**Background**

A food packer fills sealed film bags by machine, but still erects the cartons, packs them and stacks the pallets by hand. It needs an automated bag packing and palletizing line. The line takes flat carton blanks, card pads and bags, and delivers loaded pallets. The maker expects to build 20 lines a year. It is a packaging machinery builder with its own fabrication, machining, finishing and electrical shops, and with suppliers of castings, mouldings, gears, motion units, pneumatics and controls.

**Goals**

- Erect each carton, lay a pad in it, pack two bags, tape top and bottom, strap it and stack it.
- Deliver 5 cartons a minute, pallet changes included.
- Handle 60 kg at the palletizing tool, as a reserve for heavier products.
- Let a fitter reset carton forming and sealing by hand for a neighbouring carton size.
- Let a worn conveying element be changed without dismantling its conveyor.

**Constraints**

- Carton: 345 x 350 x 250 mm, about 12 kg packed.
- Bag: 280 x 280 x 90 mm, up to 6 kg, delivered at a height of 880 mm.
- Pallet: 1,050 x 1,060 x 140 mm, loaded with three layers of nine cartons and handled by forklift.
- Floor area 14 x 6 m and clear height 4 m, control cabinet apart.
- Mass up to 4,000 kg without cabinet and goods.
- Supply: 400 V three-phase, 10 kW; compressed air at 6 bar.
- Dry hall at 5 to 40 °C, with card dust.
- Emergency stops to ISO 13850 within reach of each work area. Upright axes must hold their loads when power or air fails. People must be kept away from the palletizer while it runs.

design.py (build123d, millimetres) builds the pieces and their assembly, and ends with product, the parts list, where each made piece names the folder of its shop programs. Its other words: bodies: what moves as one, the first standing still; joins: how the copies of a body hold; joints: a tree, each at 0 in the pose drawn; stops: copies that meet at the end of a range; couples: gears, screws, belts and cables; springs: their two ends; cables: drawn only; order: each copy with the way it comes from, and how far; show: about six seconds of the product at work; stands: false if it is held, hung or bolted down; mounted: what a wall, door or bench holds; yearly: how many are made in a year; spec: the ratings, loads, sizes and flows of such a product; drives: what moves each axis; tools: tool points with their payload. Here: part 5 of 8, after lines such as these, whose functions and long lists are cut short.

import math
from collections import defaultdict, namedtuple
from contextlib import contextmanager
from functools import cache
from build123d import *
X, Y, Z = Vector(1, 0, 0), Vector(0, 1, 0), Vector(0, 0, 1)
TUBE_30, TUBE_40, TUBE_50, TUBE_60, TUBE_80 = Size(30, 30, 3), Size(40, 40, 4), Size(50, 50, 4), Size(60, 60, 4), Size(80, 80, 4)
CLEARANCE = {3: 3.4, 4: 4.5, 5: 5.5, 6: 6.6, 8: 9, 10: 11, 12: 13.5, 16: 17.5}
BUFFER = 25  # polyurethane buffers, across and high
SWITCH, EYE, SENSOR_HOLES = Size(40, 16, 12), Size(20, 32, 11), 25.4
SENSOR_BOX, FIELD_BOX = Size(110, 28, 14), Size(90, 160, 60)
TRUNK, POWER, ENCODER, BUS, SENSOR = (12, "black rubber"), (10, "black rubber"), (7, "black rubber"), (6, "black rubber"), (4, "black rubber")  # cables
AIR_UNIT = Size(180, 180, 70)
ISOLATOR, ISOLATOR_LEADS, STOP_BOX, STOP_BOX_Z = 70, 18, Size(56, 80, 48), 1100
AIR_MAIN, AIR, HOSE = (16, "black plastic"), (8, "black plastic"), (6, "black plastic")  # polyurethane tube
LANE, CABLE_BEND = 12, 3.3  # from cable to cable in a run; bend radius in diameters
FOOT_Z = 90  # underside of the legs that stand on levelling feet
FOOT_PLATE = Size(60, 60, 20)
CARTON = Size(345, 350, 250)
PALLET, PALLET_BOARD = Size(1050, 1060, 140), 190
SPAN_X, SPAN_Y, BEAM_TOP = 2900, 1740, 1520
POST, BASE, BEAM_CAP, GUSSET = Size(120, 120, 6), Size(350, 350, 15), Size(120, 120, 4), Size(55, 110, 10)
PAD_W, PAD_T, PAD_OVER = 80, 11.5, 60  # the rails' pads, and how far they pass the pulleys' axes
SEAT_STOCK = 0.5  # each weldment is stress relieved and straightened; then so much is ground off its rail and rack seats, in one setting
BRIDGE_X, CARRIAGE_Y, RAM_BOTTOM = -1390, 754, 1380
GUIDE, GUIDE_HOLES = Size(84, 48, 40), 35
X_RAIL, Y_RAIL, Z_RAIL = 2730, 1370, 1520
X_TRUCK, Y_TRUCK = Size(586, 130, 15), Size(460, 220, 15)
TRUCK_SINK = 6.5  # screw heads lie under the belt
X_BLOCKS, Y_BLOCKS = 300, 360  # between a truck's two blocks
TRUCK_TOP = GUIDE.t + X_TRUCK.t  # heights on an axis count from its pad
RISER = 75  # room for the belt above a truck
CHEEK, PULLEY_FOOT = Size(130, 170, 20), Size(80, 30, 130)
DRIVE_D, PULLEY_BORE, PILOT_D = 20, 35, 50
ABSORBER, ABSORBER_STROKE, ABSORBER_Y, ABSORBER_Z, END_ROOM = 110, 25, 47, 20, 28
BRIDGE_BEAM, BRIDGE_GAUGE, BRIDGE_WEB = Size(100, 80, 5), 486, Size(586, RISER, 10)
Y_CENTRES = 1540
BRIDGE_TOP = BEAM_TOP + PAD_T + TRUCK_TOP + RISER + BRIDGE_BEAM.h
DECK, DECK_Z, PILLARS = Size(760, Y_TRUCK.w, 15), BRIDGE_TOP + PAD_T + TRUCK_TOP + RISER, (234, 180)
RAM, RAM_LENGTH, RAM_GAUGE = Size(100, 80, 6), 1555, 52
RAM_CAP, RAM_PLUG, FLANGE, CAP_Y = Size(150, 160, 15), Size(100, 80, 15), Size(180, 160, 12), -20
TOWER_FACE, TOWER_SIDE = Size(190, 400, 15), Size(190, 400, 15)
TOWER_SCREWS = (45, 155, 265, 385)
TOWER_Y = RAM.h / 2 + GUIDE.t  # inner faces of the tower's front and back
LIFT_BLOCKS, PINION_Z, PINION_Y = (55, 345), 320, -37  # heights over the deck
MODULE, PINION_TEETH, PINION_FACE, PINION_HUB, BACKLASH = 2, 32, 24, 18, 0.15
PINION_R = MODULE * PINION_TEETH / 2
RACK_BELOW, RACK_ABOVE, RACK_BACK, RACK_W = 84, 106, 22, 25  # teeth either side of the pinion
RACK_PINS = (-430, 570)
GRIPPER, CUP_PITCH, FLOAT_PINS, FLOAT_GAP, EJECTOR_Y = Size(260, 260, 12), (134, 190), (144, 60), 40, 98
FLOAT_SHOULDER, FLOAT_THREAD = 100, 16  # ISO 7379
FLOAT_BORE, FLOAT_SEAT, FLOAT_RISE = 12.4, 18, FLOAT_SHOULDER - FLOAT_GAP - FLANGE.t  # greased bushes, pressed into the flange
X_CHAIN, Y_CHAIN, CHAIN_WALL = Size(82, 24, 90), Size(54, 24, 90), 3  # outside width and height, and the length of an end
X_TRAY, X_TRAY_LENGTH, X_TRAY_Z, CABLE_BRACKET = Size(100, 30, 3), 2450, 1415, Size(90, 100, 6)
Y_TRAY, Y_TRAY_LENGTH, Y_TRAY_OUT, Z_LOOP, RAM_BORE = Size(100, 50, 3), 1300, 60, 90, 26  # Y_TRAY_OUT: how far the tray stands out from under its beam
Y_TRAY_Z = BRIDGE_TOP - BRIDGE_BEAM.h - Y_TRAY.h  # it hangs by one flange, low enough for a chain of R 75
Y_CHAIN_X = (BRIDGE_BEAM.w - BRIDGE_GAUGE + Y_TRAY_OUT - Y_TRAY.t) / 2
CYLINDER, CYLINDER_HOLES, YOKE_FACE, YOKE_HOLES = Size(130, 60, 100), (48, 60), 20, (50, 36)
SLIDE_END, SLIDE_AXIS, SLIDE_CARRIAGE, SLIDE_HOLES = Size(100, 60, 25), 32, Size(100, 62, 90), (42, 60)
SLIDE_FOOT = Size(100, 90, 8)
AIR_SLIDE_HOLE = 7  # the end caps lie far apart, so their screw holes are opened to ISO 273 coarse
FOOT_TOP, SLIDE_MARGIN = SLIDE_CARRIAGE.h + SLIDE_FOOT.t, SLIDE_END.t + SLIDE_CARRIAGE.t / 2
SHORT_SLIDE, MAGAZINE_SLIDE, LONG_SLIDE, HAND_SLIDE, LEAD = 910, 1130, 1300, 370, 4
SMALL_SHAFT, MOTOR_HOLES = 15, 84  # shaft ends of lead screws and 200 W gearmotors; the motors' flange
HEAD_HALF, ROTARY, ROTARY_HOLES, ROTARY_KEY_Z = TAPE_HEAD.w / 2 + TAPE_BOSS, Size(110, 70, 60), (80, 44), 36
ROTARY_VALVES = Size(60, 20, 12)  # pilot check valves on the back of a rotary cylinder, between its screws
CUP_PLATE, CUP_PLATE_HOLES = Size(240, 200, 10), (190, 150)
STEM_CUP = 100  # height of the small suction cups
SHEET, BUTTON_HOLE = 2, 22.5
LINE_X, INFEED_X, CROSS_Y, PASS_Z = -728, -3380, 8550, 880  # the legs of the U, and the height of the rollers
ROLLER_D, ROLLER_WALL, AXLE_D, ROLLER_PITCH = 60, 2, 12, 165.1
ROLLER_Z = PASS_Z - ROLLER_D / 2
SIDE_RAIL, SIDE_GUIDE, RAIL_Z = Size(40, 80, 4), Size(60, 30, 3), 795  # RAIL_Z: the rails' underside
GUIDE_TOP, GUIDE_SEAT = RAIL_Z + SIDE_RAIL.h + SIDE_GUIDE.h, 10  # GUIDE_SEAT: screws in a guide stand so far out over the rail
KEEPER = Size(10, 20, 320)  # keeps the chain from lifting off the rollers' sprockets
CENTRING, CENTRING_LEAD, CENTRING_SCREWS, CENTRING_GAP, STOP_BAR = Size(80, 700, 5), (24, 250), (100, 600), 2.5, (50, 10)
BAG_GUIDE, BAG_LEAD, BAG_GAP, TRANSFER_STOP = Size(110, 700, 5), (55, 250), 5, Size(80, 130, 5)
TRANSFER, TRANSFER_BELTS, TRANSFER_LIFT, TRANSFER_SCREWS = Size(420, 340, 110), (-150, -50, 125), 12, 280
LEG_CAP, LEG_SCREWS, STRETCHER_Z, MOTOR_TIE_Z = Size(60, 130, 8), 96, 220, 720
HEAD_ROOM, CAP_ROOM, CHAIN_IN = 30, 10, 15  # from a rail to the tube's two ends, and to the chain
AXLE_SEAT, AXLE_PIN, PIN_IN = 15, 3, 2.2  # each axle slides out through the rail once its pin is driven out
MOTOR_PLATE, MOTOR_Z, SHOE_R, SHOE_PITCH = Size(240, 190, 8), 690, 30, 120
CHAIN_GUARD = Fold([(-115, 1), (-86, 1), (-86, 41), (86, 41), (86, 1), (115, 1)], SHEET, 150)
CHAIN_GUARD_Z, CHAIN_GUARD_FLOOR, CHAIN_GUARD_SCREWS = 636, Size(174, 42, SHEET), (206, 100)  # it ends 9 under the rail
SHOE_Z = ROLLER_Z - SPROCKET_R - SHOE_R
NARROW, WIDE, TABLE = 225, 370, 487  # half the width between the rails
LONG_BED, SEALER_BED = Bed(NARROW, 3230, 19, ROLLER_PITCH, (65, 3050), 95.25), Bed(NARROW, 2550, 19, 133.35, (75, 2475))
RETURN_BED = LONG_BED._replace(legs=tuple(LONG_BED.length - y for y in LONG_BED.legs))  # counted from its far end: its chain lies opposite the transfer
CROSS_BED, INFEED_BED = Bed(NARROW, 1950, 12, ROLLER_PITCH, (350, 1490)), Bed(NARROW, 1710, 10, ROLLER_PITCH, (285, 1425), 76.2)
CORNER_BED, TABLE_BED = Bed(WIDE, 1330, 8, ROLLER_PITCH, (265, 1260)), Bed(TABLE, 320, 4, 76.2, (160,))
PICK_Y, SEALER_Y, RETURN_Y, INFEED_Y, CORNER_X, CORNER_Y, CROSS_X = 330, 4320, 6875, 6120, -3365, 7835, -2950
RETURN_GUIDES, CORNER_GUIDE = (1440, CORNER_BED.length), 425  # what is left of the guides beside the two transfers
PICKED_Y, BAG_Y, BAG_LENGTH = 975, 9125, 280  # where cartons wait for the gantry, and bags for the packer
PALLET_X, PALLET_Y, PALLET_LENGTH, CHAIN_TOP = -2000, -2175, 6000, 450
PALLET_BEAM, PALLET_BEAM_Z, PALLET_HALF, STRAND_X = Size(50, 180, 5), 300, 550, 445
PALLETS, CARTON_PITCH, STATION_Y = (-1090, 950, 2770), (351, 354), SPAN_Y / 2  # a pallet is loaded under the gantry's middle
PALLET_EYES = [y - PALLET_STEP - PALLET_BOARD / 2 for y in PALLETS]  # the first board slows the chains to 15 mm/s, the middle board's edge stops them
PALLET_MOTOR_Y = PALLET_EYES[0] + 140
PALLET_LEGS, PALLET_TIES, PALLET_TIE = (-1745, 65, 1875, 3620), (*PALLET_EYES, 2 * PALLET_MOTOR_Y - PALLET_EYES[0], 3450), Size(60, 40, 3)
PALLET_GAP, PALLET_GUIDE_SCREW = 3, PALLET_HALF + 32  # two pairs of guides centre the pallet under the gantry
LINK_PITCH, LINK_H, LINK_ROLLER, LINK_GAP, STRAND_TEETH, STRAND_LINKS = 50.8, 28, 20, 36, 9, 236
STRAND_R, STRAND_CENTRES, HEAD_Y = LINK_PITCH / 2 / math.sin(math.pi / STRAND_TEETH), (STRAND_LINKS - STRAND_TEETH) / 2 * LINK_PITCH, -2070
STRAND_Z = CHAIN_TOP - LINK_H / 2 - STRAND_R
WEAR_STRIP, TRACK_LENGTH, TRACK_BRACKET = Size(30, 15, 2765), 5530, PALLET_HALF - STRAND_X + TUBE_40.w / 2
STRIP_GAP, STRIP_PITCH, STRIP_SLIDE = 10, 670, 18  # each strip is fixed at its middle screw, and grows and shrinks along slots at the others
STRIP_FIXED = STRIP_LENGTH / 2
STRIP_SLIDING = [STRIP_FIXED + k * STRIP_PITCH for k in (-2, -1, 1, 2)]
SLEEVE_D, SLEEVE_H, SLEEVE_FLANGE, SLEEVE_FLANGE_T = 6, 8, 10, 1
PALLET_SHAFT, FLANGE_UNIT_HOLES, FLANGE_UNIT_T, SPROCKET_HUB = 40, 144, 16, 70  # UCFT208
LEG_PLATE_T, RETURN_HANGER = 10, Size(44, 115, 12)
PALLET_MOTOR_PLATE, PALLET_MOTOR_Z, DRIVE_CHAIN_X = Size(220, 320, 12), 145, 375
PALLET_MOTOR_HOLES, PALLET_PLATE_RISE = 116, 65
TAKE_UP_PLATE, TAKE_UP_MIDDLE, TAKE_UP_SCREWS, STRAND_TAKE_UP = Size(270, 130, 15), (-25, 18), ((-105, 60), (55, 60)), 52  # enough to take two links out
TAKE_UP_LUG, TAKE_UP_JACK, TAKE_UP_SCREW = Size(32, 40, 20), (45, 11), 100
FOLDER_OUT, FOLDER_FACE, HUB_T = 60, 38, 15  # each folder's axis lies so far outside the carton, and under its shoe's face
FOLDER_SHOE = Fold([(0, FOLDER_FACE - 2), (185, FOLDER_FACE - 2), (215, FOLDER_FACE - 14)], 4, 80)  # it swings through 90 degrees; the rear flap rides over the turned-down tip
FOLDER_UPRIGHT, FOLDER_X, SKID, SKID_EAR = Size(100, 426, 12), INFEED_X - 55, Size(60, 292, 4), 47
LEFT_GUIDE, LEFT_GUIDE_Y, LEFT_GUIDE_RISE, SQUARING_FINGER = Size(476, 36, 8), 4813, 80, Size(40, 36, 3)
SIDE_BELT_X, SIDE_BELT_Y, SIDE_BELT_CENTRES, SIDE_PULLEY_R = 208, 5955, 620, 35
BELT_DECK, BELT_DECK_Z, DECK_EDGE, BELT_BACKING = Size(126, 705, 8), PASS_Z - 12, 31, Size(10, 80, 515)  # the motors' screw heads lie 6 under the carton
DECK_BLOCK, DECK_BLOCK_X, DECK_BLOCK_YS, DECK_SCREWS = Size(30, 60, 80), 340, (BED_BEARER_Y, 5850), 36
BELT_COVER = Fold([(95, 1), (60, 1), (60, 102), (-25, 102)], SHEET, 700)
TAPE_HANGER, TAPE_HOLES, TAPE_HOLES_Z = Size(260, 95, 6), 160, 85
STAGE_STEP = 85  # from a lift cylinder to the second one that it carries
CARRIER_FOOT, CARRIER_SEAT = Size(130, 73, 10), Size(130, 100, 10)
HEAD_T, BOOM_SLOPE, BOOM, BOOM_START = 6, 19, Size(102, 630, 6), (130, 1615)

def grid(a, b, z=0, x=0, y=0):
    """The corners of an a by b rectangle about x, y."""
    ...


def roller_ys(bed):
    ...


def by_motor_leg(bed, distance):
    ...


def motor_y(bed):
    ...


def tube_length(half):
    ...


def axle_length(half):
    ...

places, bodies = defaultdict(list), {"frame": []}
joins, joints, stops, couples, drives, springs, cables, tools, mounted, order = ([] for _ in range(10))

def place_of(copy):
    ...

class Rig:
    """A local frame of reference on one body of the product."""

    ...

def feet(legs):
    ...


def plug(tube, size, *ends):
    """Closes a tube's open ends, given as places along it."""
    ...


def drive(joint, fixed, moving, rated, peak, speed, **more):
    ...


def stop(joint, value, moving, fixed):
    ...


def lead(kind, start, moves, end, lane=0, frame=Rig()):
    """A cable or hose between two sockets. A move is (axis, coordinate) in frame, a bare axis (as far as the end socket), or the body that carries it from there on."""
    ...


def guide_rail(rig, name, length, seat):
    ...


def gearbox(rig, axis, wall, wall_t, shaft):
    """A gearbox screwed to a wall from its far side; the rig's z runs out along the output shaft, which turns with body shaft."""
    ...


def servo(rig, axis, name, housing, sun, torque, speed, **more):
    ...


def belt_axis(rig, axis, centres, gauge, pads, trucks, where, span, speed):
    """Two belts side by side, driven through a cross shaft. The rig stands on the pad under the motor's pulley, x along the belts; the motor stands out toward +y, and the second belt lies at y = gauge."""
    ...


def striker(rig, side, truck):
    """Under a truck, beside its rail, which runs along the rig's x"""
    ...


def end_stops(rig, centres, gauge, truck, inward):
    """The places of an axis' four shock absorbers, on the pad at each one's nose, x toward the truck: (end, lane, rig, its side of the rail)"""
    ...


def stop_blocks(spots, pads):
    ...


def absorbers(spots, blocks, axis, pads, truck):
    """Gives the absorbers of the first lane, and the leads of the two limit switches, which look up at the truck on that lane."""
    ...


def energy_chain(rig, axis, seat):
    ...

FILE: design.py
def gantry():
    floor = Rig()
    beams, pads, far = [], [], (SPAN_Y + Y_CENTRES) / 2
    x_axis = floor(-SPAN_X, SPAN_Y, BEAM_TOP + PAD_T)
    y_axis = floor(BRIDGE_X + BRIDGE_GAUGE / 2, far, BRIDGE_TOP + PAD_T, Z, -Y).on("bridge")
    x_ends, y_ends = end_stops(x_axis, SPAN_X, -SPAN_Y, X_TRUCK, 1), end_stops(y_axis, Y_CENTRES, -BRIDGE_GAUGE, Y_TRUCK, -1)
    with floor.group("gantry frame"):
        for y in (SPAN_Y, 0):
            if not y:
                ends = [floor(x, POST.w / 2, BEAM_TOP - POST.h / 2, Y).put("End beam", -Z, weld=beams[0]) for x in (0, -SPAN_X)]
            beam = floor(-SPAN_X - POST.w / 2, y, BEAM_TOP - POST.h / 2, X).put("Long beam", Y, weld=[] if y else ends)
            beams.append(beam)
            pads.append(floor(-SPAN_X - PAD_OVER, y, BEAM_TOP + PAD_T / 2, X).put("X rail pad", Y, weld=beam))
            if y:
                floor((X_TRAY_LENGTH - SPAN_X) / 2, y + POST.w / 2 + X_TRAY.w, X_TRAY_Z, -X, -Y).put("X cable tray", -X, weld=beam)
            for x, side in ((0, 1), (-SPAN_X, -1)):
                floor(x + side * POST.w / 2, y, BEAM_TOP - POST.h / 2, side * X).put("Beam cap", weld=beam)
                post = floor(x, y, BASE.t).put("Gantry post", -Z, weld=beam)
                mounted.append(floor(x, y).put("Base plate", -Z, weld=post))
                for out in (X, Y, -X, -Y):
                    floor(x, y, BASE.t, out.cross(Z), out)(POST.w / 2).put("Post gusset", X, weld=[post, mounted[-1]])
        x_seats = stop_blocks(x_ends, pads)
    energy_chain(floor(-SPAN_X / 2, SPAN_Y + (POST.w + X_TRAY.w) / 2, X_TRAY_Z + X_TRAY.t), "X", "X cable tray-1")

    # Bridge
    where = SPAN_X + BRIDGE_X
    margin = CHEEK.w / 2 + END_ROOM + X_TRUCK.w / 2
    x_span = (margin - where, SPAN_X - margin - where)
    bridge = floor(BRIDGE_X, 0, BEAM_TOP + PAD_T).joint("bridge", "slide", X, x_span)
    blocks = []
    for y, pad, beam in zip((SPAN_Y, 0), pads, beams):
        guide_rail(floor(-SPAN_X / 2, y, BEAM_TOP + PAD_T), "X rail", X_RAIL, pad)
        blocks.append([bridge(x, y).put("Guide block", X * X_RAIL) for x, _, _ in grid(X_BLOCKS, 0)])
    x_noses, x_limits = absorbers(x_ends, x_seats, "bridge", pads, X_TRUCK)
    beam_z, y_pads, trucks, girders = TRUCK_TOP + RISER + BRIDGE_BEAM.h / 2, [], [], []
    with bridge.group("bridge weldment"):
        for y in (SPAN_Y, 0):
            with bridge.group(f"bridge end {len(trucks) + 1}", -Z):
                trucks.append(bridge(0, y, GUIDE.t).put("X truck"))
                webs = [bridge(0, y + side * 45, TRUCK_TOP + RISER / 2, side * Y).put("Bridge web", weld=trucks[-1]) for side in (-1, 1)]
                if y:
                    bridge(0, y + 45 + BRIDGE_WEB.t + CABLE_BRACKET.h / 2, TRUCK_TOP + 5).put("Cable bracket", weld=webs[1])
            for x in (BRIDGE_GAUGE / 2, -BRIDGE_GAUGE / 2) if y else ():
                girders.append(bridge(x, -X_TRUCK.h / 2, beam_z, Y).put("Bridge beam", -Y))
                y_pads.append(bridge(x, (SPAN_Y - Y_CENTRES) / 2 - PAD_OVER, beam_z + (BRIDGE_BEAM.h + PAD_T) / 2, Y).put("Y rail pad", -Y, weld=girders[-1]))
                for side in (-1, 1):
                    bridge(x, SPAN_Y / 2 + side * (SPAN_Y + X_TRUCK.h) / 2, beam_z, side * Y).put("Bridge cap", weld=girders[-1])
            joins.extend([girder, web, "weld"] for girder in girders for web in webs)
        bridge((BRIDGE_BEAM.w - BRIDGE_GAUGE - Y_TRAY.w) / 2 + Y_TRAY_OUT, (SPAN_Y - Y_TRAY_LENGTH) / 2, Y_TRAY_Z - BEAM_TOP - PAD_T, Y, -X).put("Y cable tray", -Y, weld=girders[1])
        y_seats = stop_blocks(y_ends, y_pads)
        energy_chain(bridge(0, SPAN_Y + (POST.w + X_TRAY.w) / 2, TRUCK_TOP + 5 + CABLE_BRACKET.t), "X", "Cable bracket-1")
        energy_chain(floor(BRIDGE_X + Y_CHAIN_X, SPAN_Y / 2, Y_TRAY_Z + Y_TRAY.t, Z, Y).on("bridge"), "Y", "Y cable tray-1")
        x_strikers = [striker(bridge(0, y), side, truck) for y, side, truck in zip((SPAN_Y, 0), (-1, 1), trucks)]
        boxes = {"bridge": bridge(100, SPAN_Y - 45 - BRIDGE_WEB.t, TRUCK_TOP + RISER / 2, -Y).sensor_box("Bridge web-1")}
    for truck, pair in zip(trucks, blocks):
        for guide in pair:
            Rig(place_of(guide), "bridge").screws(6, 16, grid(GUIDE_HOLES, GUIDE_HOLES, GUIDE.t), X_TRUCK.t - TRUCK_SINK, truck, guide, sink=TRUCK_SINK)

    # Carriage; its axis counts from the motor at the far end
    margin = CHEEK.w / 2 + END_ROOM + Y_TRUCK.w / 2
    y_span = (far - Y_CENTRES + margin - CARRIAGE_Y, far - margin - CARRIAGE_Y)
    carriage = floor(BRIDGE_X + BRIDGE_GAUGE / 2, CARRIAGE_Y, BRIDGE_TOP + PAD_T, Z, Y).on("bridge").joint("carriage", "slide", X, y_span)
    y_trucks, y_strikers = [], []
    y_noses, y_limits = absorbers(y_ends, y_seats, "carriage", y_pads, Y_TRUCK)
    for k, pad in enumerate(y_pads):
        lane = carriage(0, k * BRIDGE_GAUGE)
        guide_rail(lane(SPAN_Y / 2 - CARRIAGE_Y).on("bridge"), "Y rail", Y_RAIL, pad)
        pair = [lane(x).put("Guide block", X * Y_RAIL) for x, _, _ in grid(Y_BLOCKS, 0)]
        with lane.group(f"carriage truck {k + 1}"):
            y_trucks.append(lane(0, 0, GUIDE.t).put("Y truck"))
            y_strikers.append(striker(lane, 2 * k - 1, y_trucks[-1]))
            if k:
                energy_chain(lane(0, -BRIDGE_GAUGE / 2 - Y_CHAIN_X, GUIDE.t, -Z), "Y", y_trucks[-1])
        for guide in pair:
            Rig(place_of(guide), "carriage").screws(6, 16, grid(GUIDE_HOLES, GUIDE_HOLES, GUIDE.t), Y_TRUCK.t - TRUCK_SINK, y_trucks[-1], guide, sink=TRUCK_SINK)
    x_leads = belt_axis(x_axis, "bridge", SPAN_X, -SPAN_Y, pads, trucks, where, x_span, 1400), x_limits
    y_leads = belt_axis(y_axis, "carriage", Y_CENTRES, -BRIDGE_GAUGE, y_pads, y_trucks, far - CARRIAGE_Y, y_span[::-1], 1300), y_limits
    for axis, span, bars, noses in (("bridge", x_span, x_strikers, x_noses), ("carriage", y_span[::-1], y_strikers, y_noses)):
        for end, nose in zip(span, noses):
            stop(axis, end, bars[0], nose)

    # Lift
    top = floor(BRIDGE_X, CARRIAGE_Y, DECK_Z + DECK.t).on("carriage")
    z_span = (DECK_Z + DECK.t + TOWER_FACE.h + BUFFER - RAM_BOTTOM - RAM_LENGTH, DECK_Z - BUFFER - RAM_BOTTOM)
    ram = floor(BRIDGE_X, CARRIAGE_Y, RAM_BOTTOM).on("carriage").joint("lift", "slide", Z, z_span)
    wall_x, middle, seam = TOWER_FACE.w / 2, TOWER_FACE.h / 2, TOWER_Y + TOWER_FACE.t / 2
    gear = top(-wall_x - TOWER_SIDE.t, PINION_Y, PINION_Z, X)
    pinion_shaft = gear.joint("lift shaft", "hinge")
    for k in range(2):
        carriage.step([carriage(*p).lay("Deck pillar") for p in grid(*PILLARS, TRUCK_TOP, y=k * BRIDGE_GAUGE)])
    with top.group("tower"):
        front, back = top(0, -TOWER_Y, middle, -Y).put("Tower front"), top(0, TOWER_Y, middle, Y).put("Tower back")
        right = top(wall_x, 0, middle, X).put("Tower side")
        deck = top(0, 0, -DECK.t).put("Carriage deck", -Z)
        for y, face in ((-seam, front), (seam, back)):
            top(0, y, 0, -Z).screws(8, 40, grid(80, 0) + grid(150, 0), DECK.t, deck, face)
            top(wall_x, y, 0, X).screws(6, 35, [(0, z, 0) for z in TOWER_SCREWS], TOWER_SIDE.t, right, face)
        boxes["carriage"] = top(0, TOWER_Y + TOWER_FACE.t, TOWER_FACE.h - 20, Y).sensor_box(back)
    for k, truck in enumerate(y_trucks):
        carriage.screws(10, 100, grid(*PILLARS, TRUCK_TOP, y=k * BRIDGE_GAUGE), RISER + DECK.t, deck, truck, depth=Y_TRUCK.t)
    with ram.group("ram", Z * 1000):
        column = ram(0, 0, RAM_PLUG.t).put("Ram")
        ram(0, RAM.h / 2 - SEAT_STOCK, RAM_LENGTH - 15, Y).drill(column, 22, RAM.t)  # cable way
        sole = ram.put("Ram plug", -Z, weld=column)
        cap = ram(0, CAP_Y, RAM_LENGTH).put("Ram cap", weld=column)
        ram(0, RAM.h / 2 - SEAT_STOCK, RAM_LENGTH - 15, Y).put("Grommet", press=column)
        upper = ram(0, -seam, RAM_LENGTH, -Z).stud("Buffer", 6, 13, cap)
        guides = []
        for x in (-RAM_GAUGE / 2, RAM_GAUGE / 2):
            guide_rail(ram(x, -RAM.h / 2, (RAM_LENGTH + RAM_PLUG.t) / 2, -Y, Z), "Z rail", Z_RAIL, column)
            guides += [top(x, -RAM.h / 2, z, -Y, Z).put("Guide block", -X * Z_RAIL) for z in LIFT_BLOCKS[::-1]]
        mesh = top(-RAM.w / 2, PINION_Y + PINION_R, PINION_Z, -X, -Y).on("lift")
        rack = mesh.put("Rack")
        mesh.screws(6, 35, [(-13, y, 0) for y in range(-490, 640, 125)], RACK_W, rack, column)
        for y in RACK_PINS:  # drilled through both once the backlash is set
            mesh(-13, y, RACK_W).drill(rack, 6, RACK_W)
            mesh(-13, y).drill(column, 6, RAM.t)
            mesh(-13, y, RACK_W).put("Rack pin", Z * 40, press=[rack, column])
    for guide in guides:
        Rig(place_of(guide), "carriage").screws(6, 16, grid(GUIDE_HOLES, GUIDE_HOLES, GUIDE.t), TOWER_FACE.t - TRUCK_SINK, front, guide, sink=TRUCK_SINK)
    # The lift stops in 36 mm from full speed; its limit switches are set to trip 60 mm before the buffers. With a carton in the cups it stays under the Y cable tray
    z_limits = [top(45, -seam, TOWER_FACE.h).switch(front)]
    with top.group("lift gear", -X):
        motor_side = top(-wall_x, 0, middle, -X, -Y).put("Tower motor side")
        housing, output, sun = gearbox(gear, "lift", motor_side, TOWER_SIDE.t, "lift shaft")
        pinion = pinion_shaft(0, 0, 17).put("Pinion")
        pinion_shaft(0, 0, 17 + PINION_HUB / 2, Y).set_screw(6, 10, pinion, DRIVE_D / 2, 22)
    for y, face in ((-seam, front), (seam, back)):
        top(-wall_x, y, 0, -X).screws(6, 35, [(0, -z, 0) for z in TOWER_SCREWS], TOWER_SIDE.t, motor_side, face)
    couples.append({"follows": "lift shaft", "drive": "lift", "ratio": math.degrees(1 / PINION_R), "between": [pinion, rack]})
    z_motor = servo(gear, "lift", "Lift servo", housing, sun, 6.37, 1400, brake=True)

    # Gripper: it floats on four springs, so that a crash trips the switch under the flange, after 7 mm
    plate_z = -FLANGE.t - FLOAT_GAP
    hand = ram(0, 0, plate_z).joint("gripper float", "slide", Z, (0, FLOAT_GAP - BUFFER))
    with ram.group("flange", -Z):
        flange = ram(0, CAP_Y, -FLANGE.t).put("Tool flange")
        bushes = ram.step([ram(*p).lay("Float bush", press=flange) for p in grid(*FLOAT_PINS)])
        lower = ram(0, -seam).stud("Buffer", 6, 10, flange)
        z_limits += [ram(45, -seam).switch(flange), ram(0, -58, -FLANGE.t, -Z).switch(flange)]
    ram(up=-Z).screws(8, 25, grid(60, 40), FLANGE.t, flange, sole)
    with hand.group("gripper", -Z):
        plate = hand(0, 0, -GRIPPER.t).put("Gripper plate")
        bumper, _ = [hand(*p).stud("Buffer", 6, 10, plate) for p in grid(104, 0)]
        hand(0, EJECTOR_Y).screws(6, 35, grid(80, 0), 24, hand(0, EJECTOR_Y).put("Ejector"), plate)
        boxes["gripper"] = hand(0, SENSOR_BOX.h / 2 - GRIPPER.h / 2).sensor_box(plate)
        for p in grid(*CUP_PITCH, -GRIPPER.t):
            hand(*p, -Z).stud("Gripper cup", 12, 22, plate)
        coils = hand.step([hand(*p).lay("Float spring") for p in grid(*FLOAT_PINS)])
    ram.drill(flange, FLOAT_SEAT, FLANGE.t, grid(*FLOAT_PINS))
    hand.drill(plate, 10, GRIPPER.t, grid(*FLOAT_PINS), tapped=True)
    for s in (-1, 1):
        pins = hand.step([hand(*p).lay("Float screw") for p in grid(0, FLOAT_PINS[1], x=s * FLOAT_PINS[0] / 2)], [Z * (FLOAT_SHOULDER + FLOAT_THREAD + 4), X * s * 150, -Z * 250])
    springs.extend({"copy": coil, "from": [hand.body, hand.point((x, y, 0))], "to": ["lift", hand.point((x, y, FLOAT_GAP))]} for coil, (x, y, _) in zip(coils, grid(*FLOAT_PINS)))
    stop("lift", z_span[0], upper, front)
    stop("lift", z_span[1], lower, deck)
    stop(hand.body, 0, pins[-1], bushes[-1])
    stop(hand.body, FLOAT_GAP - BUFFER, bumper, flange)
    tools.append({"on": plate, "at": hand.point((0, 0, -GRIPPER.t - 75)), "payload_kg": 60})
    boxes["frame"] = floor(-SPAN_X, SPAN_Y + POST.w / 2, 1100, Y, -X).field_box("Gantry post-2")
    floor(0, SPAN_Y + POST.w / 2, STOP_BOX_Z, Y, -X).stop_station("gantry", "Gantry post-1")
    floor(-SPAN_X, POST.w / 2, STOP_BOX_Z, Y, -X).stop_station("pallets", "Gantry post-4")
    service = floor(-SPAN_X, SPAN_Y + POST.w / 2, 800, Y, -X)
    service.screws(6, 16, grid(0, AIR_UNIT.h + 22), 3, service.put("Air service unit", Z * 20), "Gantry post-2")
    boxes["air"] = service(15 - AIR_UNIT.w / 2, 30, AIR_UNIT.t / 2, Y)
    lead(SENSOR, boxes["frame"][7], [(X, -SPAN_X - 52), Z], service(-42, 15, AIR_UNIT.t))
    gantry_cables(boxes, x_leads, y_leads, (z_motor, z_limits), hand)


def gantry_cables(boxes, x_leads, y_leads, z_leads, hand):
    base, back, deck = iter(boxes["frame"]), SPAN_Y + POST.w / 2, DECK_Z + DECK.t
    x_run, y_run, tower_top = X_TRAY_Z + X_TRAY.t + X_CHAIN.h / 2, BRIDGE_TOP - BRIDGE_BEAM.h + 27, deck + TOWER_FACE.h
    x_upper, y_upper = BEAM_TOP + PAD_T + TRUCK_TOP + 5 + CABLE_BRACKET.t + X_CHAIN.h / 2, BRIDGE_TOP + PAD_T + GUIDE.t - Y_CHAIN.h / 2

    def to_bridge(k):
        return [(X, -SPAN_X - 30 + k * LANE), (Z, x_run - 100), (Y, back + 20 + k * LANE), (Z, x_run), (X, -SPAN_X / 2), (X, BRIDGE_X + 650), "bridge", (Z, x_upper), (X, BRIDGE_X)]

    def to_carriage(k):
        to_tray = [(X, BRIDGE_X + Y_CHAIN_X + (k - 1.5) * LANE), (Z, y_run), (Y, SPAN_Y - 150), (Z, Y_TRAY_Z + Y_TRAY.t + Y_CHAIN.h / 2), (Y, (SPAN_Y + Y_TRAY_LENGTH) / 2)]
        return to_bridge(k) + to_tray + [(Y, SPAN_Y / 2), (Y, CARRIAGE_Y - 325), "carriage", (Z, y_upper), (Y, CARRIAGE_Y + 220 - k * LANE)]

    def to_gripper(k):
        return [(Y, CARRIAGE_Y + 140 + k * LANE), (X, BRIDGE_X + 20), (Z, deck + 80), "lift", (X, BRIDGE_X + 20 - Z_LOOP), (Z, RAM_BOTTOM + RAM_LENGTH - 15), (X, BRIDGE_X + 4 - 9 * k), (Y, CARRIAGE_Y), (Z, RAM_BOTTOM - FLANGE.t - 18)]
    for k in range(2):
        lead((POWER, ENCODER)[k], next(base), to_carriage(k) + [(X, BRIDGE_X - 100 + k * LANE), (Z, deck + 30), (Y, CARRIAGE_Y + 110), (Z, deck + 260 - k * LANE), (X, BRIDGE_X - 170), (Y, CARRIAGE_Y + 35), X], z_leads[0][k])
        lead((POWER, ENCODER)[k], next(base), to_bridge(4 + k) + [(X, BRIDGE_X - 90), (Z, y_run + k * LANE), (Y, SPAN_Y - 20), (Z, BRIDGE_TOP + 20 + k * LANE), X], y_leads[0][k])
        lead((POWER, ENCODER)[k], next(base), [(X, -SPAN_X - 90), (Z, BEAM_TOP + 10 - k * LANE), Y], x_leads[0][k])
        lead(SENSOR, x_leads[1][k], [(Y, back + 20), (Z, BEAM_TOP - 40), (X, -SPAN_X + 70 + k * LANE), Z, Y], boxes["frame"][-1 - k])
        lead(SENSOR, y_leads[1][k], [(X, BRIDGE_X + 175 - k * LANE), (Z, y_run - 35), (Y, SPAN_Y - 180 - k * LANE), X], boxes["bridge"][k])
        lead(SENSOR, z_leads[1][1 + k], [Y], boxes["gripper"][3 - k])
    ejector = hand(0, EJECTOR_Y)
    lead(AIR, boxes["air"], [(Z, x_run - 170)] + to_carriage(2) + [(X, BRIDGE_X + 80), (Z, tower_top - 60)] + to_gripper(0), ejector(4, -28, 19, -Y))
    lead(BUS, next(base), to_bridge(3) + [(X, BRIDGE_X - 70), (Z, y_run), (Y, SPAN_Y - 140), X], boxes["bridge"][2])
    lead(BUS, boxes["bridge"][3], [(Y, SPAN_Y - 150), (Z, y_run + 40), *to_carriage(3)[8:], (X, BRIDGE_X + 95), Z], boxes["carriage"][3])
    lead(SENSOR, z_leads[1][0], [(X, BRIDGE_X + 120), (Y, CARRIAGE_Y + 128), X], boxes["carriage"][1])
    lead(BUS, boxes["carriage"][2], to_gripper(1) + [(Y, CARRIAGE_Y - 41), (X, BRIDGE_X - 46), (Y, CARRIAGE_Y - 82)], boxes["gripper"][0])
    lead(SENSOR, boxes["gripper"][1], [(X, BRIDGE_X - 125), Y, Z], ejector(-50, -20, 12, -X))
    for x, y, _ in grid(*CUP_PITCH):
        lead(HOSE, hand(x, y, 10), [(X, math.copysign(116, x)), Y] if y < 0 else [], ejector(math.copysign(20, x), math.copysign(15, y), 28), frame=hand)


ports, hoses = {}, {}  # the rigs at each actuator's ports or terminals, z outward; the hose of those that need a wide one


def pipe_up(name, valves, *moves):
    """An actuator's two hoses and the cable of its reed switches, or the one hose of a set of cups"""
    hose = hoses.get(name, HOSE)
    for k, (kind, port) in enumerate(zip((hose, hose, SENSOR), ports[name])):
        lead(kind, port, moves, next(valves), (hose[0] + 1) * k)


def stem_cups(rig, points, plate, plate_t):
    """Cups with hoses from tee to tee; the first tee is their port."""
    tees = [Vector(x, y, z - plate_t - 4) for x, y, z in points]
    for p in points:
        rig(*p).stud("Stem cup", 10, 16, plate)
    for a, b in zip(tees, tees[1:]):
        way = (b - a).normalized()
        lead(HOSE, rig(*a + way * 3.5, way), [], rig(*b - way * 3.5, -way))
    ports[f"{rig.body} vacuum"] = [rig(*tees[0] + Y * 3.5, Y)]


def air_cylinder(rig, joint, stroke, seat, out=0, way=Y):
    """Gives the rig on the yoke's face, and the rods."""
    moving = rig.joint(joint, "slide", Z, (-out, stroke - out))(0, 0, out)
    body, rods = rig.step([rig.lay(f"Cylinder {stroke} body"), moving.lay(f"Cylinder {stroke} rods")], way)
    rig(0, -CYLINDER.h / 2, -CYLINDER.t / 2, Y).screws(8, 60, grid(*CYLINDER_HOLES), CYLINDER.h - 8.5, body, seat, sink=8.5)
    drive(joint, body, rods, 820, 980, 800)
    hoses[joint] = AIR
    for end in (-out, stroke - out):
        stop(joint, end, rods, body)
    ports[joint] = [rig(0, CYLINDER.h / 2 + 12, -CYLINDER.t - z, Y) for z in (15, 75 + stroke, 50)]
    return moving(0, 0, YOKE_FACE), rods


def slide(rig, joint, base, length, where, seats, screw=None, way=Y, twin=False, nuts=False, ends=None, **more):
    """A slide whose carriage stands where from its start. twin: it is the second of two on one joint; nuts: its seats are tubes;
    ends: where its stroke stops hold the carriage. Gives the rig on the carriage's top, and the carriage."""
    span, axis = [end - where for end in ends or (SLIDE_MARGIN, length - SLIDE_MARGIN)], rig(0, SLIDE_AXIS)
    spots = [(rig(0, 0, z, Y), seat) for z, seat in zip((SLIDE_END.t / 2, length - SLIDE_END.t / 2), seats)]
    for spot, seat in spots if nuts else ():
        spot.rivet_nuts(6, grid(SLIDE_HOLES[0], 0), seat)
    if not twin:
        axis(0, 0, where).joint(joint, "slide", Z, span, **more)
    unit = [rig.lay(base), rig.on(joint)(0, 0, where).lay("Hand slide carriage" if screw else "Air slide carriage")]
    if screw:
        turning = axis.joint(f"{joint} screw" + " 2" * twin, "hinge", Z, None if twin else [end * 360 / LEAD for end in span])
        unit.append(turning.lay(screw))
        joints[-1]["holds_by"] = unit[:0:-1]
    rig.step(unit, way)
    for spot, seat in spots:
        spot.screws(6, 65, grid(SLIDE_HOLES[0], 0), SLIDE_END.h - 10, unit[0], None if nuts else seat, sink=10, hole=None if screw else AIR_SLIDE_HOLE)
    if not screw:
        ports[joint + " 2" * twin] = [rig(x, SLIDE_END.h, SLIDE_END.t / 2, Y) for x in (-40, 40, 0)[:3 - twin]]
    if not twin:
        if screw:
            couples.append({"follows": joint, "drive": turning.body, "ratio": LEAD / 360, "between": unit[1:], "unit": True})
        else:
            drive(joint, *unit, 240, 290, 1000)
        for end in span:
            stop(joint, end, unit[1], unit[0])
    return rig.on(joint)(0, SLIDE_CARRIAGE.h, where, Y), unit[1]


@contextmanager
def on_carriage(top, carriage, way=Z):
    """What is put inside is welded to a foot, which is then screwed to the carriage."""
    with top.group(f"{top.body} arm", way):
        foot = top.put("Slide foot")
        yield foot
    top.screws(6, 16, grid(*SLIDE_HOLES), SLIDE_FOOT.t, foot, carriage, depth=14)


def handwheel(rig, body, reach):
    hub = rig.on(body)(0, SLIDE_AXIS, HAND_SLIDE + reach - 25)
    hub(0, 0, 10, Y).set_screw(6, 10, hub.put("Handwheel"), SMALL_SHAFT / 2, 16)


def sprocket(rig, side=Y, way=Z):
    copy = rig.put("Chain sprocket", way)
    rig(0, 0, 16, side).set_screw(6, 10, copy, SMALL_SHAFT / 2, 15)
    return copy


def gearmotor(rig, joint, plate_t):
    """Behind a slotted plate, its shaft along the rig's z."""
    turning = rig.joint(joint, "hinge")
    case, shaft = rig.step([rig.lay("Gearmotor"), turning.lay("Gearmotor shaft")], -Z * 50)
    rig.screws(6, 20, grid(MOTOR_HOLES, MOTOR_HOLES), plate_t, [], case)
    drive(joint, case, shaft, 22, 40, 420)
    ports[joint] = [rig(0, -77, -125, -Y)]
    return turning


def rotary_cylinder(rig, joint, span, wall, wall_t, key):
    """Behind a wall, its shaft along the rig's z; key: the way that its key looks. Gives the rig at the middle of the key."""
    turning = rig.joint(joint, "hinge", Z, span)(across=key)
    case, shaft = rig.step([rig.lay("Rotary cylinder"), turning.lay("Rotary cylinder shaft")], -Z * 60)
    rig(0, 0, wall_t).drill(wall, 22, wall_t)
    rig(up=-Z).screws(6, 65, grid(*ROTARY_HOLES), ROTARY.t - 4, case, wall, depth=wall_t, sink=4)
    drive(joint, case, shaft, 9, 11, 300)
    ports[joint] = [rig(x, 0, -ROTARY.t - ROTARY_VALVES.t, -Z) for x in (-20, 20)]
    return turning(0, 0, ROTARY_KEY_Z)


def tape_head(rig, wall, way=Z):
    head = rig.put("Tape head", way)
    rig(-HEAD_HALF, 0, TAPE_HOLES_Z, -X).screws(6, 16, grid(TAPE_HOLES, 0) + grid(0, 0), HEAD_T, wall, head)


def knob_on(rig, door):
    rig.drill(door, CLEARANCE[8], SHEET)
    rig.put("Door knob")
    rig(0, 0, -SHEET, -Z).put("Jack nut")


def panel(rig, name, size, seats, columns=2, way=Z, knob=None, screw=("Button", 4, 8)):
    """A sheet on a frame; seats: (height from its middle, the member there)."""
    if knob:
        with rig.group(f"door {len(places['Door knob']) + 1}"):
            copy = rig.put(name)
            knob_on(rig(knob, -60, size.t), copy)
    else:
        copy = rig.put(name, way)
    for y, seat in seats:
        xs = [(k / (columns - 1) - 0.5) * (size.w - 120) for k in range(columns)] if columns > 1 else [0]
        rig.screws(*screw[1:], [(x, y, 0) for x in xs], size.t, copy, seat, screw[0])
    return copy


def controls(rig, names, pitch, sheet, t):
    """A row of 22 mm controls along the rig's y; gives their terminals."""
    terminals = []
    for k, name in enumerate(names):
        spot = rig(0, (k - (len(names) - 1) / 2) * pitch)
        spot.drill(sheet, BUTTON_HOLE, t)
        spot.put(name)
        back = spot(0, 0, -t, -Z)
        back.put("Isolator block" if name == "Main switch" else "Button nut", Z * 50)
        terminals.append(back(0, 0, ISOLATOR if name == "Main switch" else 45 - t))
    return terminals


def cup_plate(rig, rods):
    with rig.group(f"{rig.body} cups"):
        plate = rig.put("Cup plate")
        a, b, c, d = grid(*CUP_PLATE_HOLES, CUP_PLATE.t)
        stem_cups(rig, (a, c, d, b), plate, CUP_PLATE.t)
    rig.screws(8, 20, grid(*YOKE_HOLES), CUP_PLATE.t, plate, rods, depth=YOKE_FACE, reach=150)
    return plate


def second_stage(yoke, rods, joint, stroke, ahead, payload, way):
    """A second cylinder beside the first, on its yoke and so far ahead of it, with the cups."""
    behind = CYLINDER.h / 2 + CARRIER_SEAT.t - STAGE_STEP
    with yoke.group(f"{joint} carrier", way):
        foot = yoke(0, behind + CARRIER_FOOT.h / 2).put("Carrier foot")
        seat = yoke(0, behind, ahead - CARRIER_SEAT.h / 2, -Y).put("Carrier seat", weld=foot)
        end, second = air_cylinder(yoke(0, -STAGE_STEP, ahead, Z, -X), joint, stroke, seat)
    yoke.screws(8, 20, grid(*YOKE_HOLES), CARRIER_FOOT.t, foot, rods, depth=YOKE_FACE, reach=130)
    tools.append({"on": cup_plate(end, second), "at": end.point((0, 0, CUP_PLATE.t + STEM_CUP)), "payload_kg": payload})


def motor_plate(rig, bed, tie):
    return rig(HEAD_ROOM - bed.half, motor_y(bed), MOTOR_TIE_Z, X).put("Motor plate", Y, weld=tie)


def under_rail(rig, bed, side, y):
    return rig(side * (bed.half + SIDE_RAIL.w / 2), y, RAIL_Z, -Z)


def stand(rig, bed, width, stretcher, z=STRETCHER_Z):
    """The welded stand of a roller bed that runs along the rig's y. Gives its leg caps by side, motor plate, stretchers, feet and sockets."""
    x, caps, soles, ties, runs = bed.half + SIDE_RAIL.w / 2, {-1: [], 1: []}, [], {}, []
    for side in (-1, 1):
        runs.append(rig(side * x, min(bed.legs) + TUBE_60.w / 2, z, Y).lay(f"{stretcher} stretcher"))
        for y in bed.legs:
            spot = rig(side * x, y)
            leg = spot(0, 0, FOOT_Z + FOOT_PLATE.t).put("Conveyor leg", weld=[runs[-1], *ties.get(y, [])])
            caps[side].append(spot(0, 0, RAIL_Z - LEG_CAP.t).put("Leg cap", weld=leg))
            soles.append(spot.foot(leg))
            if y == bed.legs[0]:
                rig.step(runs[-1:])
            if side < 0:
                ties[y] = [spot(TUBE_60.w / 2, 0, h, X).put(f"{width} tie", weld=leg) for h in ((z, MOTOR_TIE_Z) if y == bed.legs[1] else (z,))]
                left_leg = leg
    plate = motor_plate(rig, bed, ties[y][1])
    return caps, plate, runs, soles, rig(TUBE_60.w / 2 - x, y, 410, X).field_box(left_leg)

def roller_bed(rig, name, kind, bed, width, seats, plate, guides=None, grip=LEG_CAP.t, tube=0):
    """Motor, rails, rollers and chain on a stand. guides: by side, (piece, start, length); the right side's count from the far end.
    Gives the rails by side, and the guides as (side, middle, copy)."""
    face, y = rig(HEAD_ROOM - bed.half, 0, 0, -X, -Y), motor_y(bed)
    shaft = gearmotor(face(-y, MOTOR_Z, -MOTOR_PLATE.t), f"{name} drive", MOTOR_PLATE.t)
    driver = sprocket(shaft(0, 0, MOTOR_PLATE.t + HEAD_ROOM - CHAIN_IN))
    for p in grid(SHOE_PITCH, 0, x=-y, y=SHOE_Z) if bed != TABLE_BED else ():
        face(*p).put("Chain shoe")
        face(*p).put("Shoe sleeve", Z * 30)
        face.screws(8, 25, [p], 16, [], plate)
    heads, rails, fitted = [], {}, []
    with rig.group(f"{name} bed"):
        for side in (-1, 1):
            edge = rig(-bed.half) if side < 0 else rig(bed.half, bed.length, 0, Z, -X)  # x inward, y along
            with edge.group(f"{name} rail {side + 2}", -X * 40):
                rails[side] = edge(-SIDE_RAIL.w / 2, 0, RAIL_Z + SIDE_RAIL.h / 2, Y).put(f"{kind} side rail")
                for piece, start, length in (guides or {}).get(side, [(f"{kind} guide", 0, bed.length)]):
                    guide = edge(2 * SIDE_RAIL.t - SIDE_RAIL.w, start, GUIDE_TOP, Y).put(piece, -Y, weld=rails[side])
                    fitted.append((side, start + length / 2 if side < 0 else bed.length - start - length / 2, guide))
                    for k in range(length // KEEPER.t if side < 0 else 0):
                        edge(CHAIN_IN, start + length % KEEPER.t / 2 + k * KEEPER.t, GUIDE_TOP - SIDE_GUIDE.t - KEEPER.h / 2, Y).put("Chain keeper", X * 30, weld=guide)
                plug(rails[side], SIDE_RAIL, 0, bed.length)
                for y in bed.legs:
                    under_rail(rig, bed, side, y).rivet_nuts(8, grid(0, LEG_SCREWS), rails[side])
            edge(0, 0, ROLLER_Z, X).drill(rails[side], AXLE_D + 0.2, SIDE_RAIL.w, [(y, 0, 0) for y in roller_ys(bed)])
        for k, y in enumerate(roller_ys(bed)):
            end = rig(HEAD_ROOM - bed.half, y, ROLLER_Z, -X, -Z).joint(f"{name} roller {k + 1}", "hinge")
            with rig.group(end.body, -Z * 90):
                shell = end(up=-Z).put(f"{width} roller")
                heads.append((end.body, end.put("Roller sprocket head", press=shell)))
                end(0, 0, -tube_length(bed.half), -Z).put("Roller bearing cap", press=shell)
            axle = rig(-axle_length(bed.half) / 2, y, ROLLER_Z, X).put(f"{width} axle", Z * (axle_length(bed.half) + SIDE_RAIL.w))
            pin = rig(bed.half - PIN_IN, y, ROLLER_Z, -Z)
            pin(0, 0, AXLE_D / 2).drill(axle, AXLE_PIN, AXLE_D)
            pin.put("Axle pin", Z * 25, press=axle)
    for side in rails:
        for y, seat in zip(bed.legs, seats[side]):
            under_rail(rig, bed, side, y).screws(8, 25, grid(0, LEG_SCREWS), grip, seat, None, tube=tube)
    lane = rig(CHAIN_IN - bed.half, bed.length, 0, -X, -Y) if bed == RETURN_BED else rig(CHAIN_IN - bed.half, up=X)
    chain, = rig.step([lane.lay(f"{kind} chain")], in_place="opened")
    couples.extend({"follows": body, "drive": shaft.body, "between": [head, driver], "belt": chain} for body, head in heads)
    if bed != TABLE_BED:  # the tables' drives are shut in the strapper's cabinet
        seat = rig(HEAD_ROOM - bed.half, motor_y(bed), CHAIN_GUARD_Z, Z, Y)
        with seat.group(f"{name} guard", [-Z * 10, Y * 100]):
            guard = seat.put("Chain guard")
            seat(0, CHAIN_GUARD_FLOOR.h / 2, -SHEET).put("Chain guard floor", -Z, weld=guard)
        face.screws(5, 12, grid(*CHAIN_GUARD_SCREWS, 0, -motor_y(bed), CHAIN_GUARD_Z + CHAIN_GUARD.width / 2), SHEET, guard, plate, "Button", MOTOR_PLATE.t)
    return rails, fitted


def equip(rig, name, bed, guides, sockets, eyes, eye_side=1, stop_face=None, centring=None, transfer_y=None):
    """Photo eyes that look across the bed, and the cables. stop_face: (y, the way the work comes from); centring: (piece, where the pair ends, the way the work comes from)"""
    def guide(side, y):
        return min((abs(middle - y), copy) for s, middle, copy in guides if s == side)[1]

    def seats(side, ys):
        spots = [(side * (bed.half + GUIDE_SEAT), y, GUIDE_TOP) for y in ys]
        rig.rivet_nuts(6, spots, guide(side, ys[0]))
        return spots
    lead(POWER, *ports[f"{name} drive"], [Z, Y], sockets[0], frame=rig)
    for k, y in enumerate(eyes):
        eye = rig(eye_side * bed.half, y, GUIDE_TOP, Z, -eye_side * X)
        eye.screws(3, 20, grid(0, SENSOR_HOLES), EYE.t, eye.put("Photo eye", Z * 10), guide(eye_side, y))
        moves = [(X, eye_side * (bed.half + 68 + 12 * k)), (Z, RAIL_Z - TRANSFER.t - 25), (X, bed.half - 35), (Y, by_motor_leg(bed, 100)), Z, X]
        lead(SENSOR, eye(-EYE.w / 2, 0, EYE.t / 2, -X), moves, sockets[9 - k], 5 * k, rig)
    if stop_face:
        y = stop_face[0] - stop_face[1] * STOP_BAR[0] / 2
        spots = seats(-1, [y]) + seats(1, [y])
        rig.screws(6, 25, spots, STOP_BAR[1], rig(0, y, GUIDE_TOP).put("Wide stop" if bed.half == WIDE else "Narrow stop"), None)
    for side in (-1, 1) if centring else ():
        piece, y, way = centring
        spots, hand = seats(side, [y + way * s for s in CENTRING_SCREWS]), side * way
        half = BAG_LENGTH / 2 + BAG_GAP if piece == "Bag guide" else CARTON.w / 2 + CENTRING_GAP
        rig(side * half, y, GUIDE_TOP + CENTRING.t * (hand > 0), -hand * Z, -side * X).put(piece, -hand * Z * 20)
        rig.screws(6, 20, spots, CENTRING.t, [], None)
    for _, y, _ in grid(0, TRANSFER_STOP.h + 2 * EYE.h, y=transfer_y) if transfer_y else ():
        spots = seats(eye_side, (y - 40, y + 40))
        rig.screws(6, 20, spots, TRANSFER_STOP.t, rig(eye_side * (CARTON.w + TRANSFER_STOP.w + 2) / 2, y, GUIDE_TOP).put("Transfer stop", Z * 20), None)


def transfer(rig, bed, rails, y, socket):
    """Three belts rise between the rollers, draw the carton in from the cross conveyor and hold it clear while it is filled"""
    for side, rail in rails.items():
        under_rail(rig, bed, side, y).rivet_nuts(8, grid(0, TRANSFER_SCREWS), rail)
    unit = rig(0, y, RAIL_Z)
    lifted = unit.joint("transfer lift", "slide", Z, (0, TRANSFER_LIFT))
    base, belts = unit.step([unit.lay("Transfer base"), lifted.lay("Transfer belts")], -Z)
    for side in rails:
        under_rail(rig, bed, side, y).screws(8, 25, grid(0, TRANSFER_SCREWS), LEG_CAP.t, base, None)
    drive(lifted.body, base, belts, 560, 700, 40)
    for end in (0, TRANSFER_LIFT):
        stop(lifted.body, end, belts, base)
    lead(BUS, unit(100, -TRANSFER.h / 2, -TRANSFER.t / 2, -Y), [(Y, by_motor_leg(bed, 120)), Z, X], socket, frame=rig)


def conveyor(rig, name, kind, bed, width, stretcher, guides=None, transfer_y=None, **fittings):
    with rig.group(f"{name} conveyor"):
        caps, plate, _, soles, sockets = stand(rig, bed, width, stretcher)
        feet(soles)
        rails, fitted = roller_bed(rig, name, kind, bed, width, caps, plate, guides)
        equip(rig, name, bed, fitted, sockets, transfer_y=transfer_y, **fittings)
        if transfer_y:
            transfer(rig, bed, rails, transfer_y, sockets[1])


def conveyors():
    floor, ahead, end = Rig(), CARTON.h / 2 + 1, RETURN_Y + RETURN_BED.length  # ahead: from a waiting carton's middle to its stop
    pick, corner, turn, bag = PICKED_Y - PICK_Y - ahead, CROSS_Y - CORNER_Y + ahead, end - CROSS_Y, end - BAG_Y
    near, far = RETURN_GUIDES
    conveyor(floor(LINE_X, PICK_Y), "pick", "Long", LONG_BED, "Narrow", "Long", eyes=(pick + 30, 2800), stop_face=(pick, 1), centring=("Centring guide", pick + 60, 1))
    conveyor(floor(LINE_X, end, 0, Z, -X), "return", "Long", RETURN_BED, "Narrow", "Long", {1: [("Near return guide", 0, near), ("Corner guide", RETURN_BED.length - far, far)]}, turn,
             eyes=(RETURN_BED.length - 300, turn, bag + 110), eye_side=-1, stop_face=(bag + BAG_LENGTH / 2, -1), centring=("Bag guide", bag + 80, -1))
    conveyor(floor(CORNER_X, CORNER_Y), "corner", "Corner", CORNER_BED, "Wide", "Corner", {1: [("Transfer guide", y, CORNER_GUIDE) for y in (0, CORNER_BED.length - CORNER_GUIDE)]},
             eyes=(200, corner - 20), eye_side=-1, stop_face=(corner, -1))
    conveyor(floor(CROSS_X, CROSS_Y, 0, Z, -Y), "cross", "Cross", CROSS_BED, "Narrow", "Short", eyes=(200, 800))
    conveyor(floor(INFEED_X, INFEED_Y), "infeed", "Infeed", INFEED_BED, "Narrow", "Short", eyes=(150, 950), centring=("Centring guide", INFEED_BED.length, -1))


def pinned(rig, name, shaft, way=Z):
    wheel = rig.put(name, way)
    for copy in (wheel, shaft):
        rig(0, SPROCKET_HUB / 2, 36, Y).drill(copy, 10, SPROCKET_HUB)
    rig(0, 0, 36, Y).put("Cross pin", press=[wheel, shaft])
    return wheel


def pallet_conveyor():
    rig = Rig()(PALLET_X)
    track_top = CHAIN_TOP - (LINK_H + LINK_ROLLER) / 2 - WEAR_STRIP.h
    tie_z, track_y = track_top - TUBE_40.h - PALLET_TIE.h / 2, HEAD_Y + (STRAND_CENTRES - TRACK_LENGTH) / 2
    beams, ties, brackets, tracks, wheels = {}, [], {}, {}, {}
    with rig.group("pallet conveyor"):
        for side in (-1, 1):
            x = side * (PALLET_HALF + PALLET_BEAM.w / 2)
            beams[side] = rig(x, PALLET_Y, PALLET_BEAM_Z + PALLET_BEAM.h / 2, Y, side * X).put("Pallet beam", X, weld=ties)
            ties = ties or [rig(-PALLET_HALF, y, tie_z, X).put("Pallet tie", weld=beams[side]) for y in PALLET_TIES]
            brackets[side] = [rig(side * PALLET_HALF, y, tie_z, -side * X).put("Track bracket", Z * 20, weld=beams[side]) for y in PALLET_LEGS[:3]]
            tracks[side] = rig(side * STRAND_X, track_y, track_top - TUBE_40.h / 2, Y).put("Chain track", -Y, weld=ties + brackets[side])
            for y in PALLET_LEGS:
                head = rig(x, y, PALLET_BEAM_Z - LEG_PLATE_T, Z, Y).put("Pallet leg plate", -Z, weld=beams[side])
                mounted.append(rig(x, y, 0, Z, -side * X).put("Pallet leg plate", -Z, weld=rig(x, y, LEG_PLATE_T).put("Pallet leg", -Z, weld=head)))
        # The head shaft, at the discharge end, pulls the loaded run
        face = rig(DRIVE_CHAIN_X - 45, PALLET_MOTOR_Y, PALLET_MOTOR_Z, X)
        face(0, PALLET_PLATE_RISE).put("Pallet motor plate", Y, weld=[ties[0], ties[3]])
        tail_y, jacks = HEAD_Y + STRAND_CENTRES, {}
        for side, beam in beams.items():
            spot = rig(side * (PALLET_HALF - TAKE_UP_JACK[1]), tail_y + TAKE_UP_MIDDLE[0] - TAKE_UP_PLATE.w / 2, STRAND_Z + TAKE_UP_JACK[0], -Y)
            lug = spot(side * (TAKE_UP_JACK[1] - TAKE_UP_LUG.w / 2), 0, STRAND_TAKE_UP / 2 + 4).put("Take-up lug", Y, weld=beam)
            jacks[side] = spot, spot(0, 0, STRAND_TAKE_UP / 2 + 4 + TAKE_UP_LUG.t)
            jacks[side][1].drill(lug, 8, TAKE_UP_LUG.t, tapped=True)
        for side, track in tracks.items():
            for y, bracket in zip(PALLET_LEGS, brackets[side]):  # the return run lies on rollers; its sag between them takes up the slack
                top = rig(side * (STRAND_X + 48), y, tie_z - PALLET_TIE.h / 2)
                hanger = top(0, 0, -RETURN_HANGER.h / 2, side * X).put("Return hanger", -Z * 20, weld=bracket)
                axle = rig(side * (STRAND_X + 48), y, STRAND_Z - STRAND_R - LINK_H / 2 - SIDE_PULLEY_R, -side * X)
                axle.joint(f"chain roller {len(places['Return hanger'])}", "hinge").put("Idler roller")
                axle.stud("Idler stud", 8, 12, hanger, 90)
                plug(bracket, PALLET_TIE, TRACK_BRACKET)
            plug(track, TUBE_40, 0, TRACK_LENGTH)
            plug(beams[side], PALLET_BEAM, 0, PALLET_LENGTH)
        motor = face.joint("pallet drive", "hinge")
        case, output = face.step([face.lay("Pallet gearmotor"), motor.lay("Pallet gearmotor shaft")], -Z * 100)
        face.screws(12, 30, grid(PALLET_MOTOR_HOLES, PALLET_MOTOR_HOLES), PALLET_MOTOR_PLATE.t, [], case)
        driver = pinned(motor(0, 0, 45), "Drive sprocket", output, Z * 60)
        drive(motor.body, case, output, 300, 480, 120, brake=True)
        sockets = rig(-PALLET_HALF - PALLET_BEAM.w, PALLETS[-1], PALLET_BEAM_Z + 60, -X, Z).field_box(beams[-1])
        lead(POWER, face(0, 95, -330, -Z), [(Y, PALLET_MOTOR_Y + 120), (Z, PALLET_MOTOR_Z), (X, -PALLET_HALF + 25), Y, X], sockets[0], frame=rig)
        for k, (y, tie) in enumerate(zip(PALLET_EYES, ties)):
            eye = rig(-STRAND_X + 120, y, tie_z + PALLET_TIE.h / 2, Z, -Y).switch(tie)
            lead(SENSOR, eye, [(Z, PALLET_BEAM_Z - 45), (X, -PALLET_HALF - PALLET_BEAM.w - 25), (Z, PALLET_BEAM_Z - 10), Y, X], sockets[4 + 2 * k], 6 * k, rig)
        for side, track in tracks.items():
            for k in range(2):
                seat = rig(side * STRAND_X, track_y + k * WEAR_STRIP.t + STRIP_GAP / 2, track_top)
                seat(0, 0, WEAR_STRIP.h / 2, Y).put("Wear strip", -Y)
                spots = [(0, y, 0) for y in (STRIP_FIXED, *STRIP_SLIDING)]
                seat.step([seat(*p).lay("Strip sleeve") for p in spots], Z * 20)
                seat.screws(4, 20, spots, SLEEVE_H, [], track)
        for end, y, out, half in (("Head", HEAD_Y, -Y, PALLET_HALF), ("Tail", tail_y, Y, PALLET_HALF - TAKE_UP_PLATE.t)):
            axle = rig(0, y, STRAND_Z).joint(f"pallet {end.lower()}", "hinge", X)
            walls = {side: rig(side * PALLET_HALF, y, STRAND_Z, -side * X) for side in beams}
            spots = {side: grid(FLANGE_UNIT_HOLES, 0) if end == "Head" else [(u, -side * v, 0) for u, v in TAKE_UP_SCREWS] for side in beams}
            for side, beam in beams.items():
                walls[side].rivet_nuts(12, spots[side], beam)
            with axle.group(axle.body):
                shaft, housings = axle(2 - half, up=X).put(f"{end} shaft"), {}
                if end == "Head":
                    driven = pinned(axle(DRIVE_CHAIN_X, up=-X), "Drive sprocket", shaft, -Z * 250)
                for side, wall in walls.items():
                    wheels[end, side] = pinned(axle(side * STRAND_X, 0, 0, -side * X, out), "Strand sprocket", shaft, -Z * 170)
                    seat = axle(side * half, up=-side * X)
                    with seat.group(f"{axle.body} bearing {side + 2}", -Z):
                        housings[side], ring = seat.step([seat.on("frame").lay("Flange bearing housing"), seat.lay("Flange bearing ring")])
                        if end == "Tail":
                            plate = rig(min(side * half, side * PALLET_HALF), y, STRAND_Z, X).put("Take-up plate", side * Z)
                            seat.on("frame").screws(12, 30, grid(FLANGE_UNIT_HOLES, 0), FLANGE_UNIT_T, housings[side], plate, depth=TAKE_UP_PLATE.t)
                    seat(0, 0, 44, Y).set_screw(6, 10, ring, PALLET_SHAFT / 2, 26.5)
            for side, wall in walls.items():
                wall.screws(12, 35, spots[side], *((FLANGE_UNIT_T, housings[side]) if end == "Head" else (TAKE_UP_PLATE.t, [])), None)
        for side, (tip, lug) in jacks.items():
            with tip.group(f"take-up {side + 2}", Z * 60):
                tip(0, 0, TAKE_UP_SCREW).put("Take-up screw")
                lug.put("Jack nut", -Z * 70)
            for y in (STATION_Y - PALLET.h / 2, STATION_Y - PALLET.h / 2 + CENTRING.h + 2):
                top, spots = rig(0, y, PALLET_BEAM_Z + PALLET_BEAM.h), [(side * PALLET_GUIDE_SCREW, s, 0) for s in CENTRING_SCREWS]
                top.rivet_nuts(6, spots, beams[side])
                top(side * (PALLET.w / 2 + PALLET_GAP), 0, CENTRING.t * (side > 0), -side * Z, -side * X).put("Centring guide", -side * Z * 20)
                top.screws(6, 20, spots, CENTRING.t, [], None)
        chain, = rig.step([rig(DRIVE_CHAIN_X, up=X).lay("Pallet drive chain")], in_place="opened")
        couples.append({"follows": "pallet head", "drive": motor.body, "between": [driven, driver], "belt": chain})
        for side in (-1, 1):
            chain, = rig.step([rig(side * STRAND_X, HEAD_Y, STRAND_Z, X).lay("Pallet chain")], in_place="opened")
            couples.append({"follows": "pallet tail", "drive": "pallet head", "between": [wheels["Tail", side], wheels["Head", side]], "belt": chain})


def flap_folder(rig, joint, upright, inward):
    """A shoe that hangs outside an inner bottom flap, and swings it up flat"""
    key = rotary_cylinder(rig(up=X), joint, sorted((0, 90 * inward)), upright, FOLDER_UPRIGHT.t, -Y)(up=inward * Z)
    with Rig().group(joint, [X * 30, inward * Y * 200, Z * 600]):
        hub = key(0, 0, -HUB_T / 2).put("Folder hub")
        key(0, 0, inward * (INFEED_X - FOLDER_X - ROTARY_KEY_Z) - FOLDER_SHOE.width / 2).put("Folder shoe", Y, weld=hub)
    key(up=-Y).set_screw(6, 10, hub, SMALL_SHAFT / 2, 20)


def side_belt(side, blocks):
    """A belt and its motor on a deck that is clamped to the carton's width; the left one carries a guide."""
    lane, name = Rig()(INFEED_X + side * SIDE_BELT_X, SIDE_BELT_Y, BELT_DECK_Z), f"{'left' if side < 0 else 'right'} side belt"
    middle = lane(0, -SIDE_BELT_CENTRES / 2, 0, Z, side * X)
    with lane.group(name, [Z * 235, -side * X * 20, Z * 60, Y * 900]):
        deck = lane(0, 0, -BELT_DECK.t * (side > 0), side * Z, side * X).put("Belt deck")
        middle(BELT_BACKING.w / 2 - SIDE_PULLEY_R, -BELT_BACKING.t / 2, BELT_BACKING.h / 2, Y).put("Belt backing", -Y, weld=deck)
        if side < 0:
            start = lane(DECK_EDGE - LEFT_GUIDE.t, LEFT_GUIDE_Y - SIDE_BELT_Y)
            guide, end = start(up=X).put("Left carton guide", Y, weld=deck), start(LEFT_GUIDE.t / 2, 0, LEFT_GUIDE_RISE + LEFT_GUIDE.h / 2, -Y)
            end.screws(4, 8, grid(0, 20), SQUARING_FINGER.t, end(SQUARING_FINGER.w / 2 - 7).put("Squaring finger"), guide, "Button")
        shaft = gearmotor(lane(0, 0, -BELT_DECK.t), name, BELT_DECK.t)
        pulley = lane.on(name).put("Side belt pulley")
        shaft(0, 0, 36, Y).set_screw(6, 10, pulley, SMALL_SHAFT / 2, SIDE_PULLEY_R)
        idler = lane(0, -SIDE_BELT_CENTRES).joint(f"{name} idler", "hinge").put("Idler roller")
        lane(0, -SIDE_BELT_CENTRES).stud("Idler stud", 8, 10, deck, 90)
        belt, = lane.step([lane(0, 0, 10.5).lay("Side belt")], in_place="wound")  # dropped over both pulleys while the motor is slid in
        couples.append({"follows": f"{name} idler", "drive": name, "between": [idler, pulley], "belt": belt})
        cover = middle(0, BELT_COVER.width / 2, 0, -Y).put("Side belt cover", Y)
        middle.screws(5, 12, grid(0, 560, x=82), SHEET, cover, deck, "Button")
        middle.drill(cover, 14, SHEET, grid(0, 400, BELT_COVER.corners[-1][1] + 1, 20))  # sight holes
    for y, seat in zip(DECK_BLOCK_YS, blocks):
        Rig()(INFEED_X + side * DECK_BLOCK_X, y, BELT_DECK_Z - BELT_DECK.t).screws(8, 20, grid(0, DECK_SCREWS), BELT_DECK.t, [], seat)
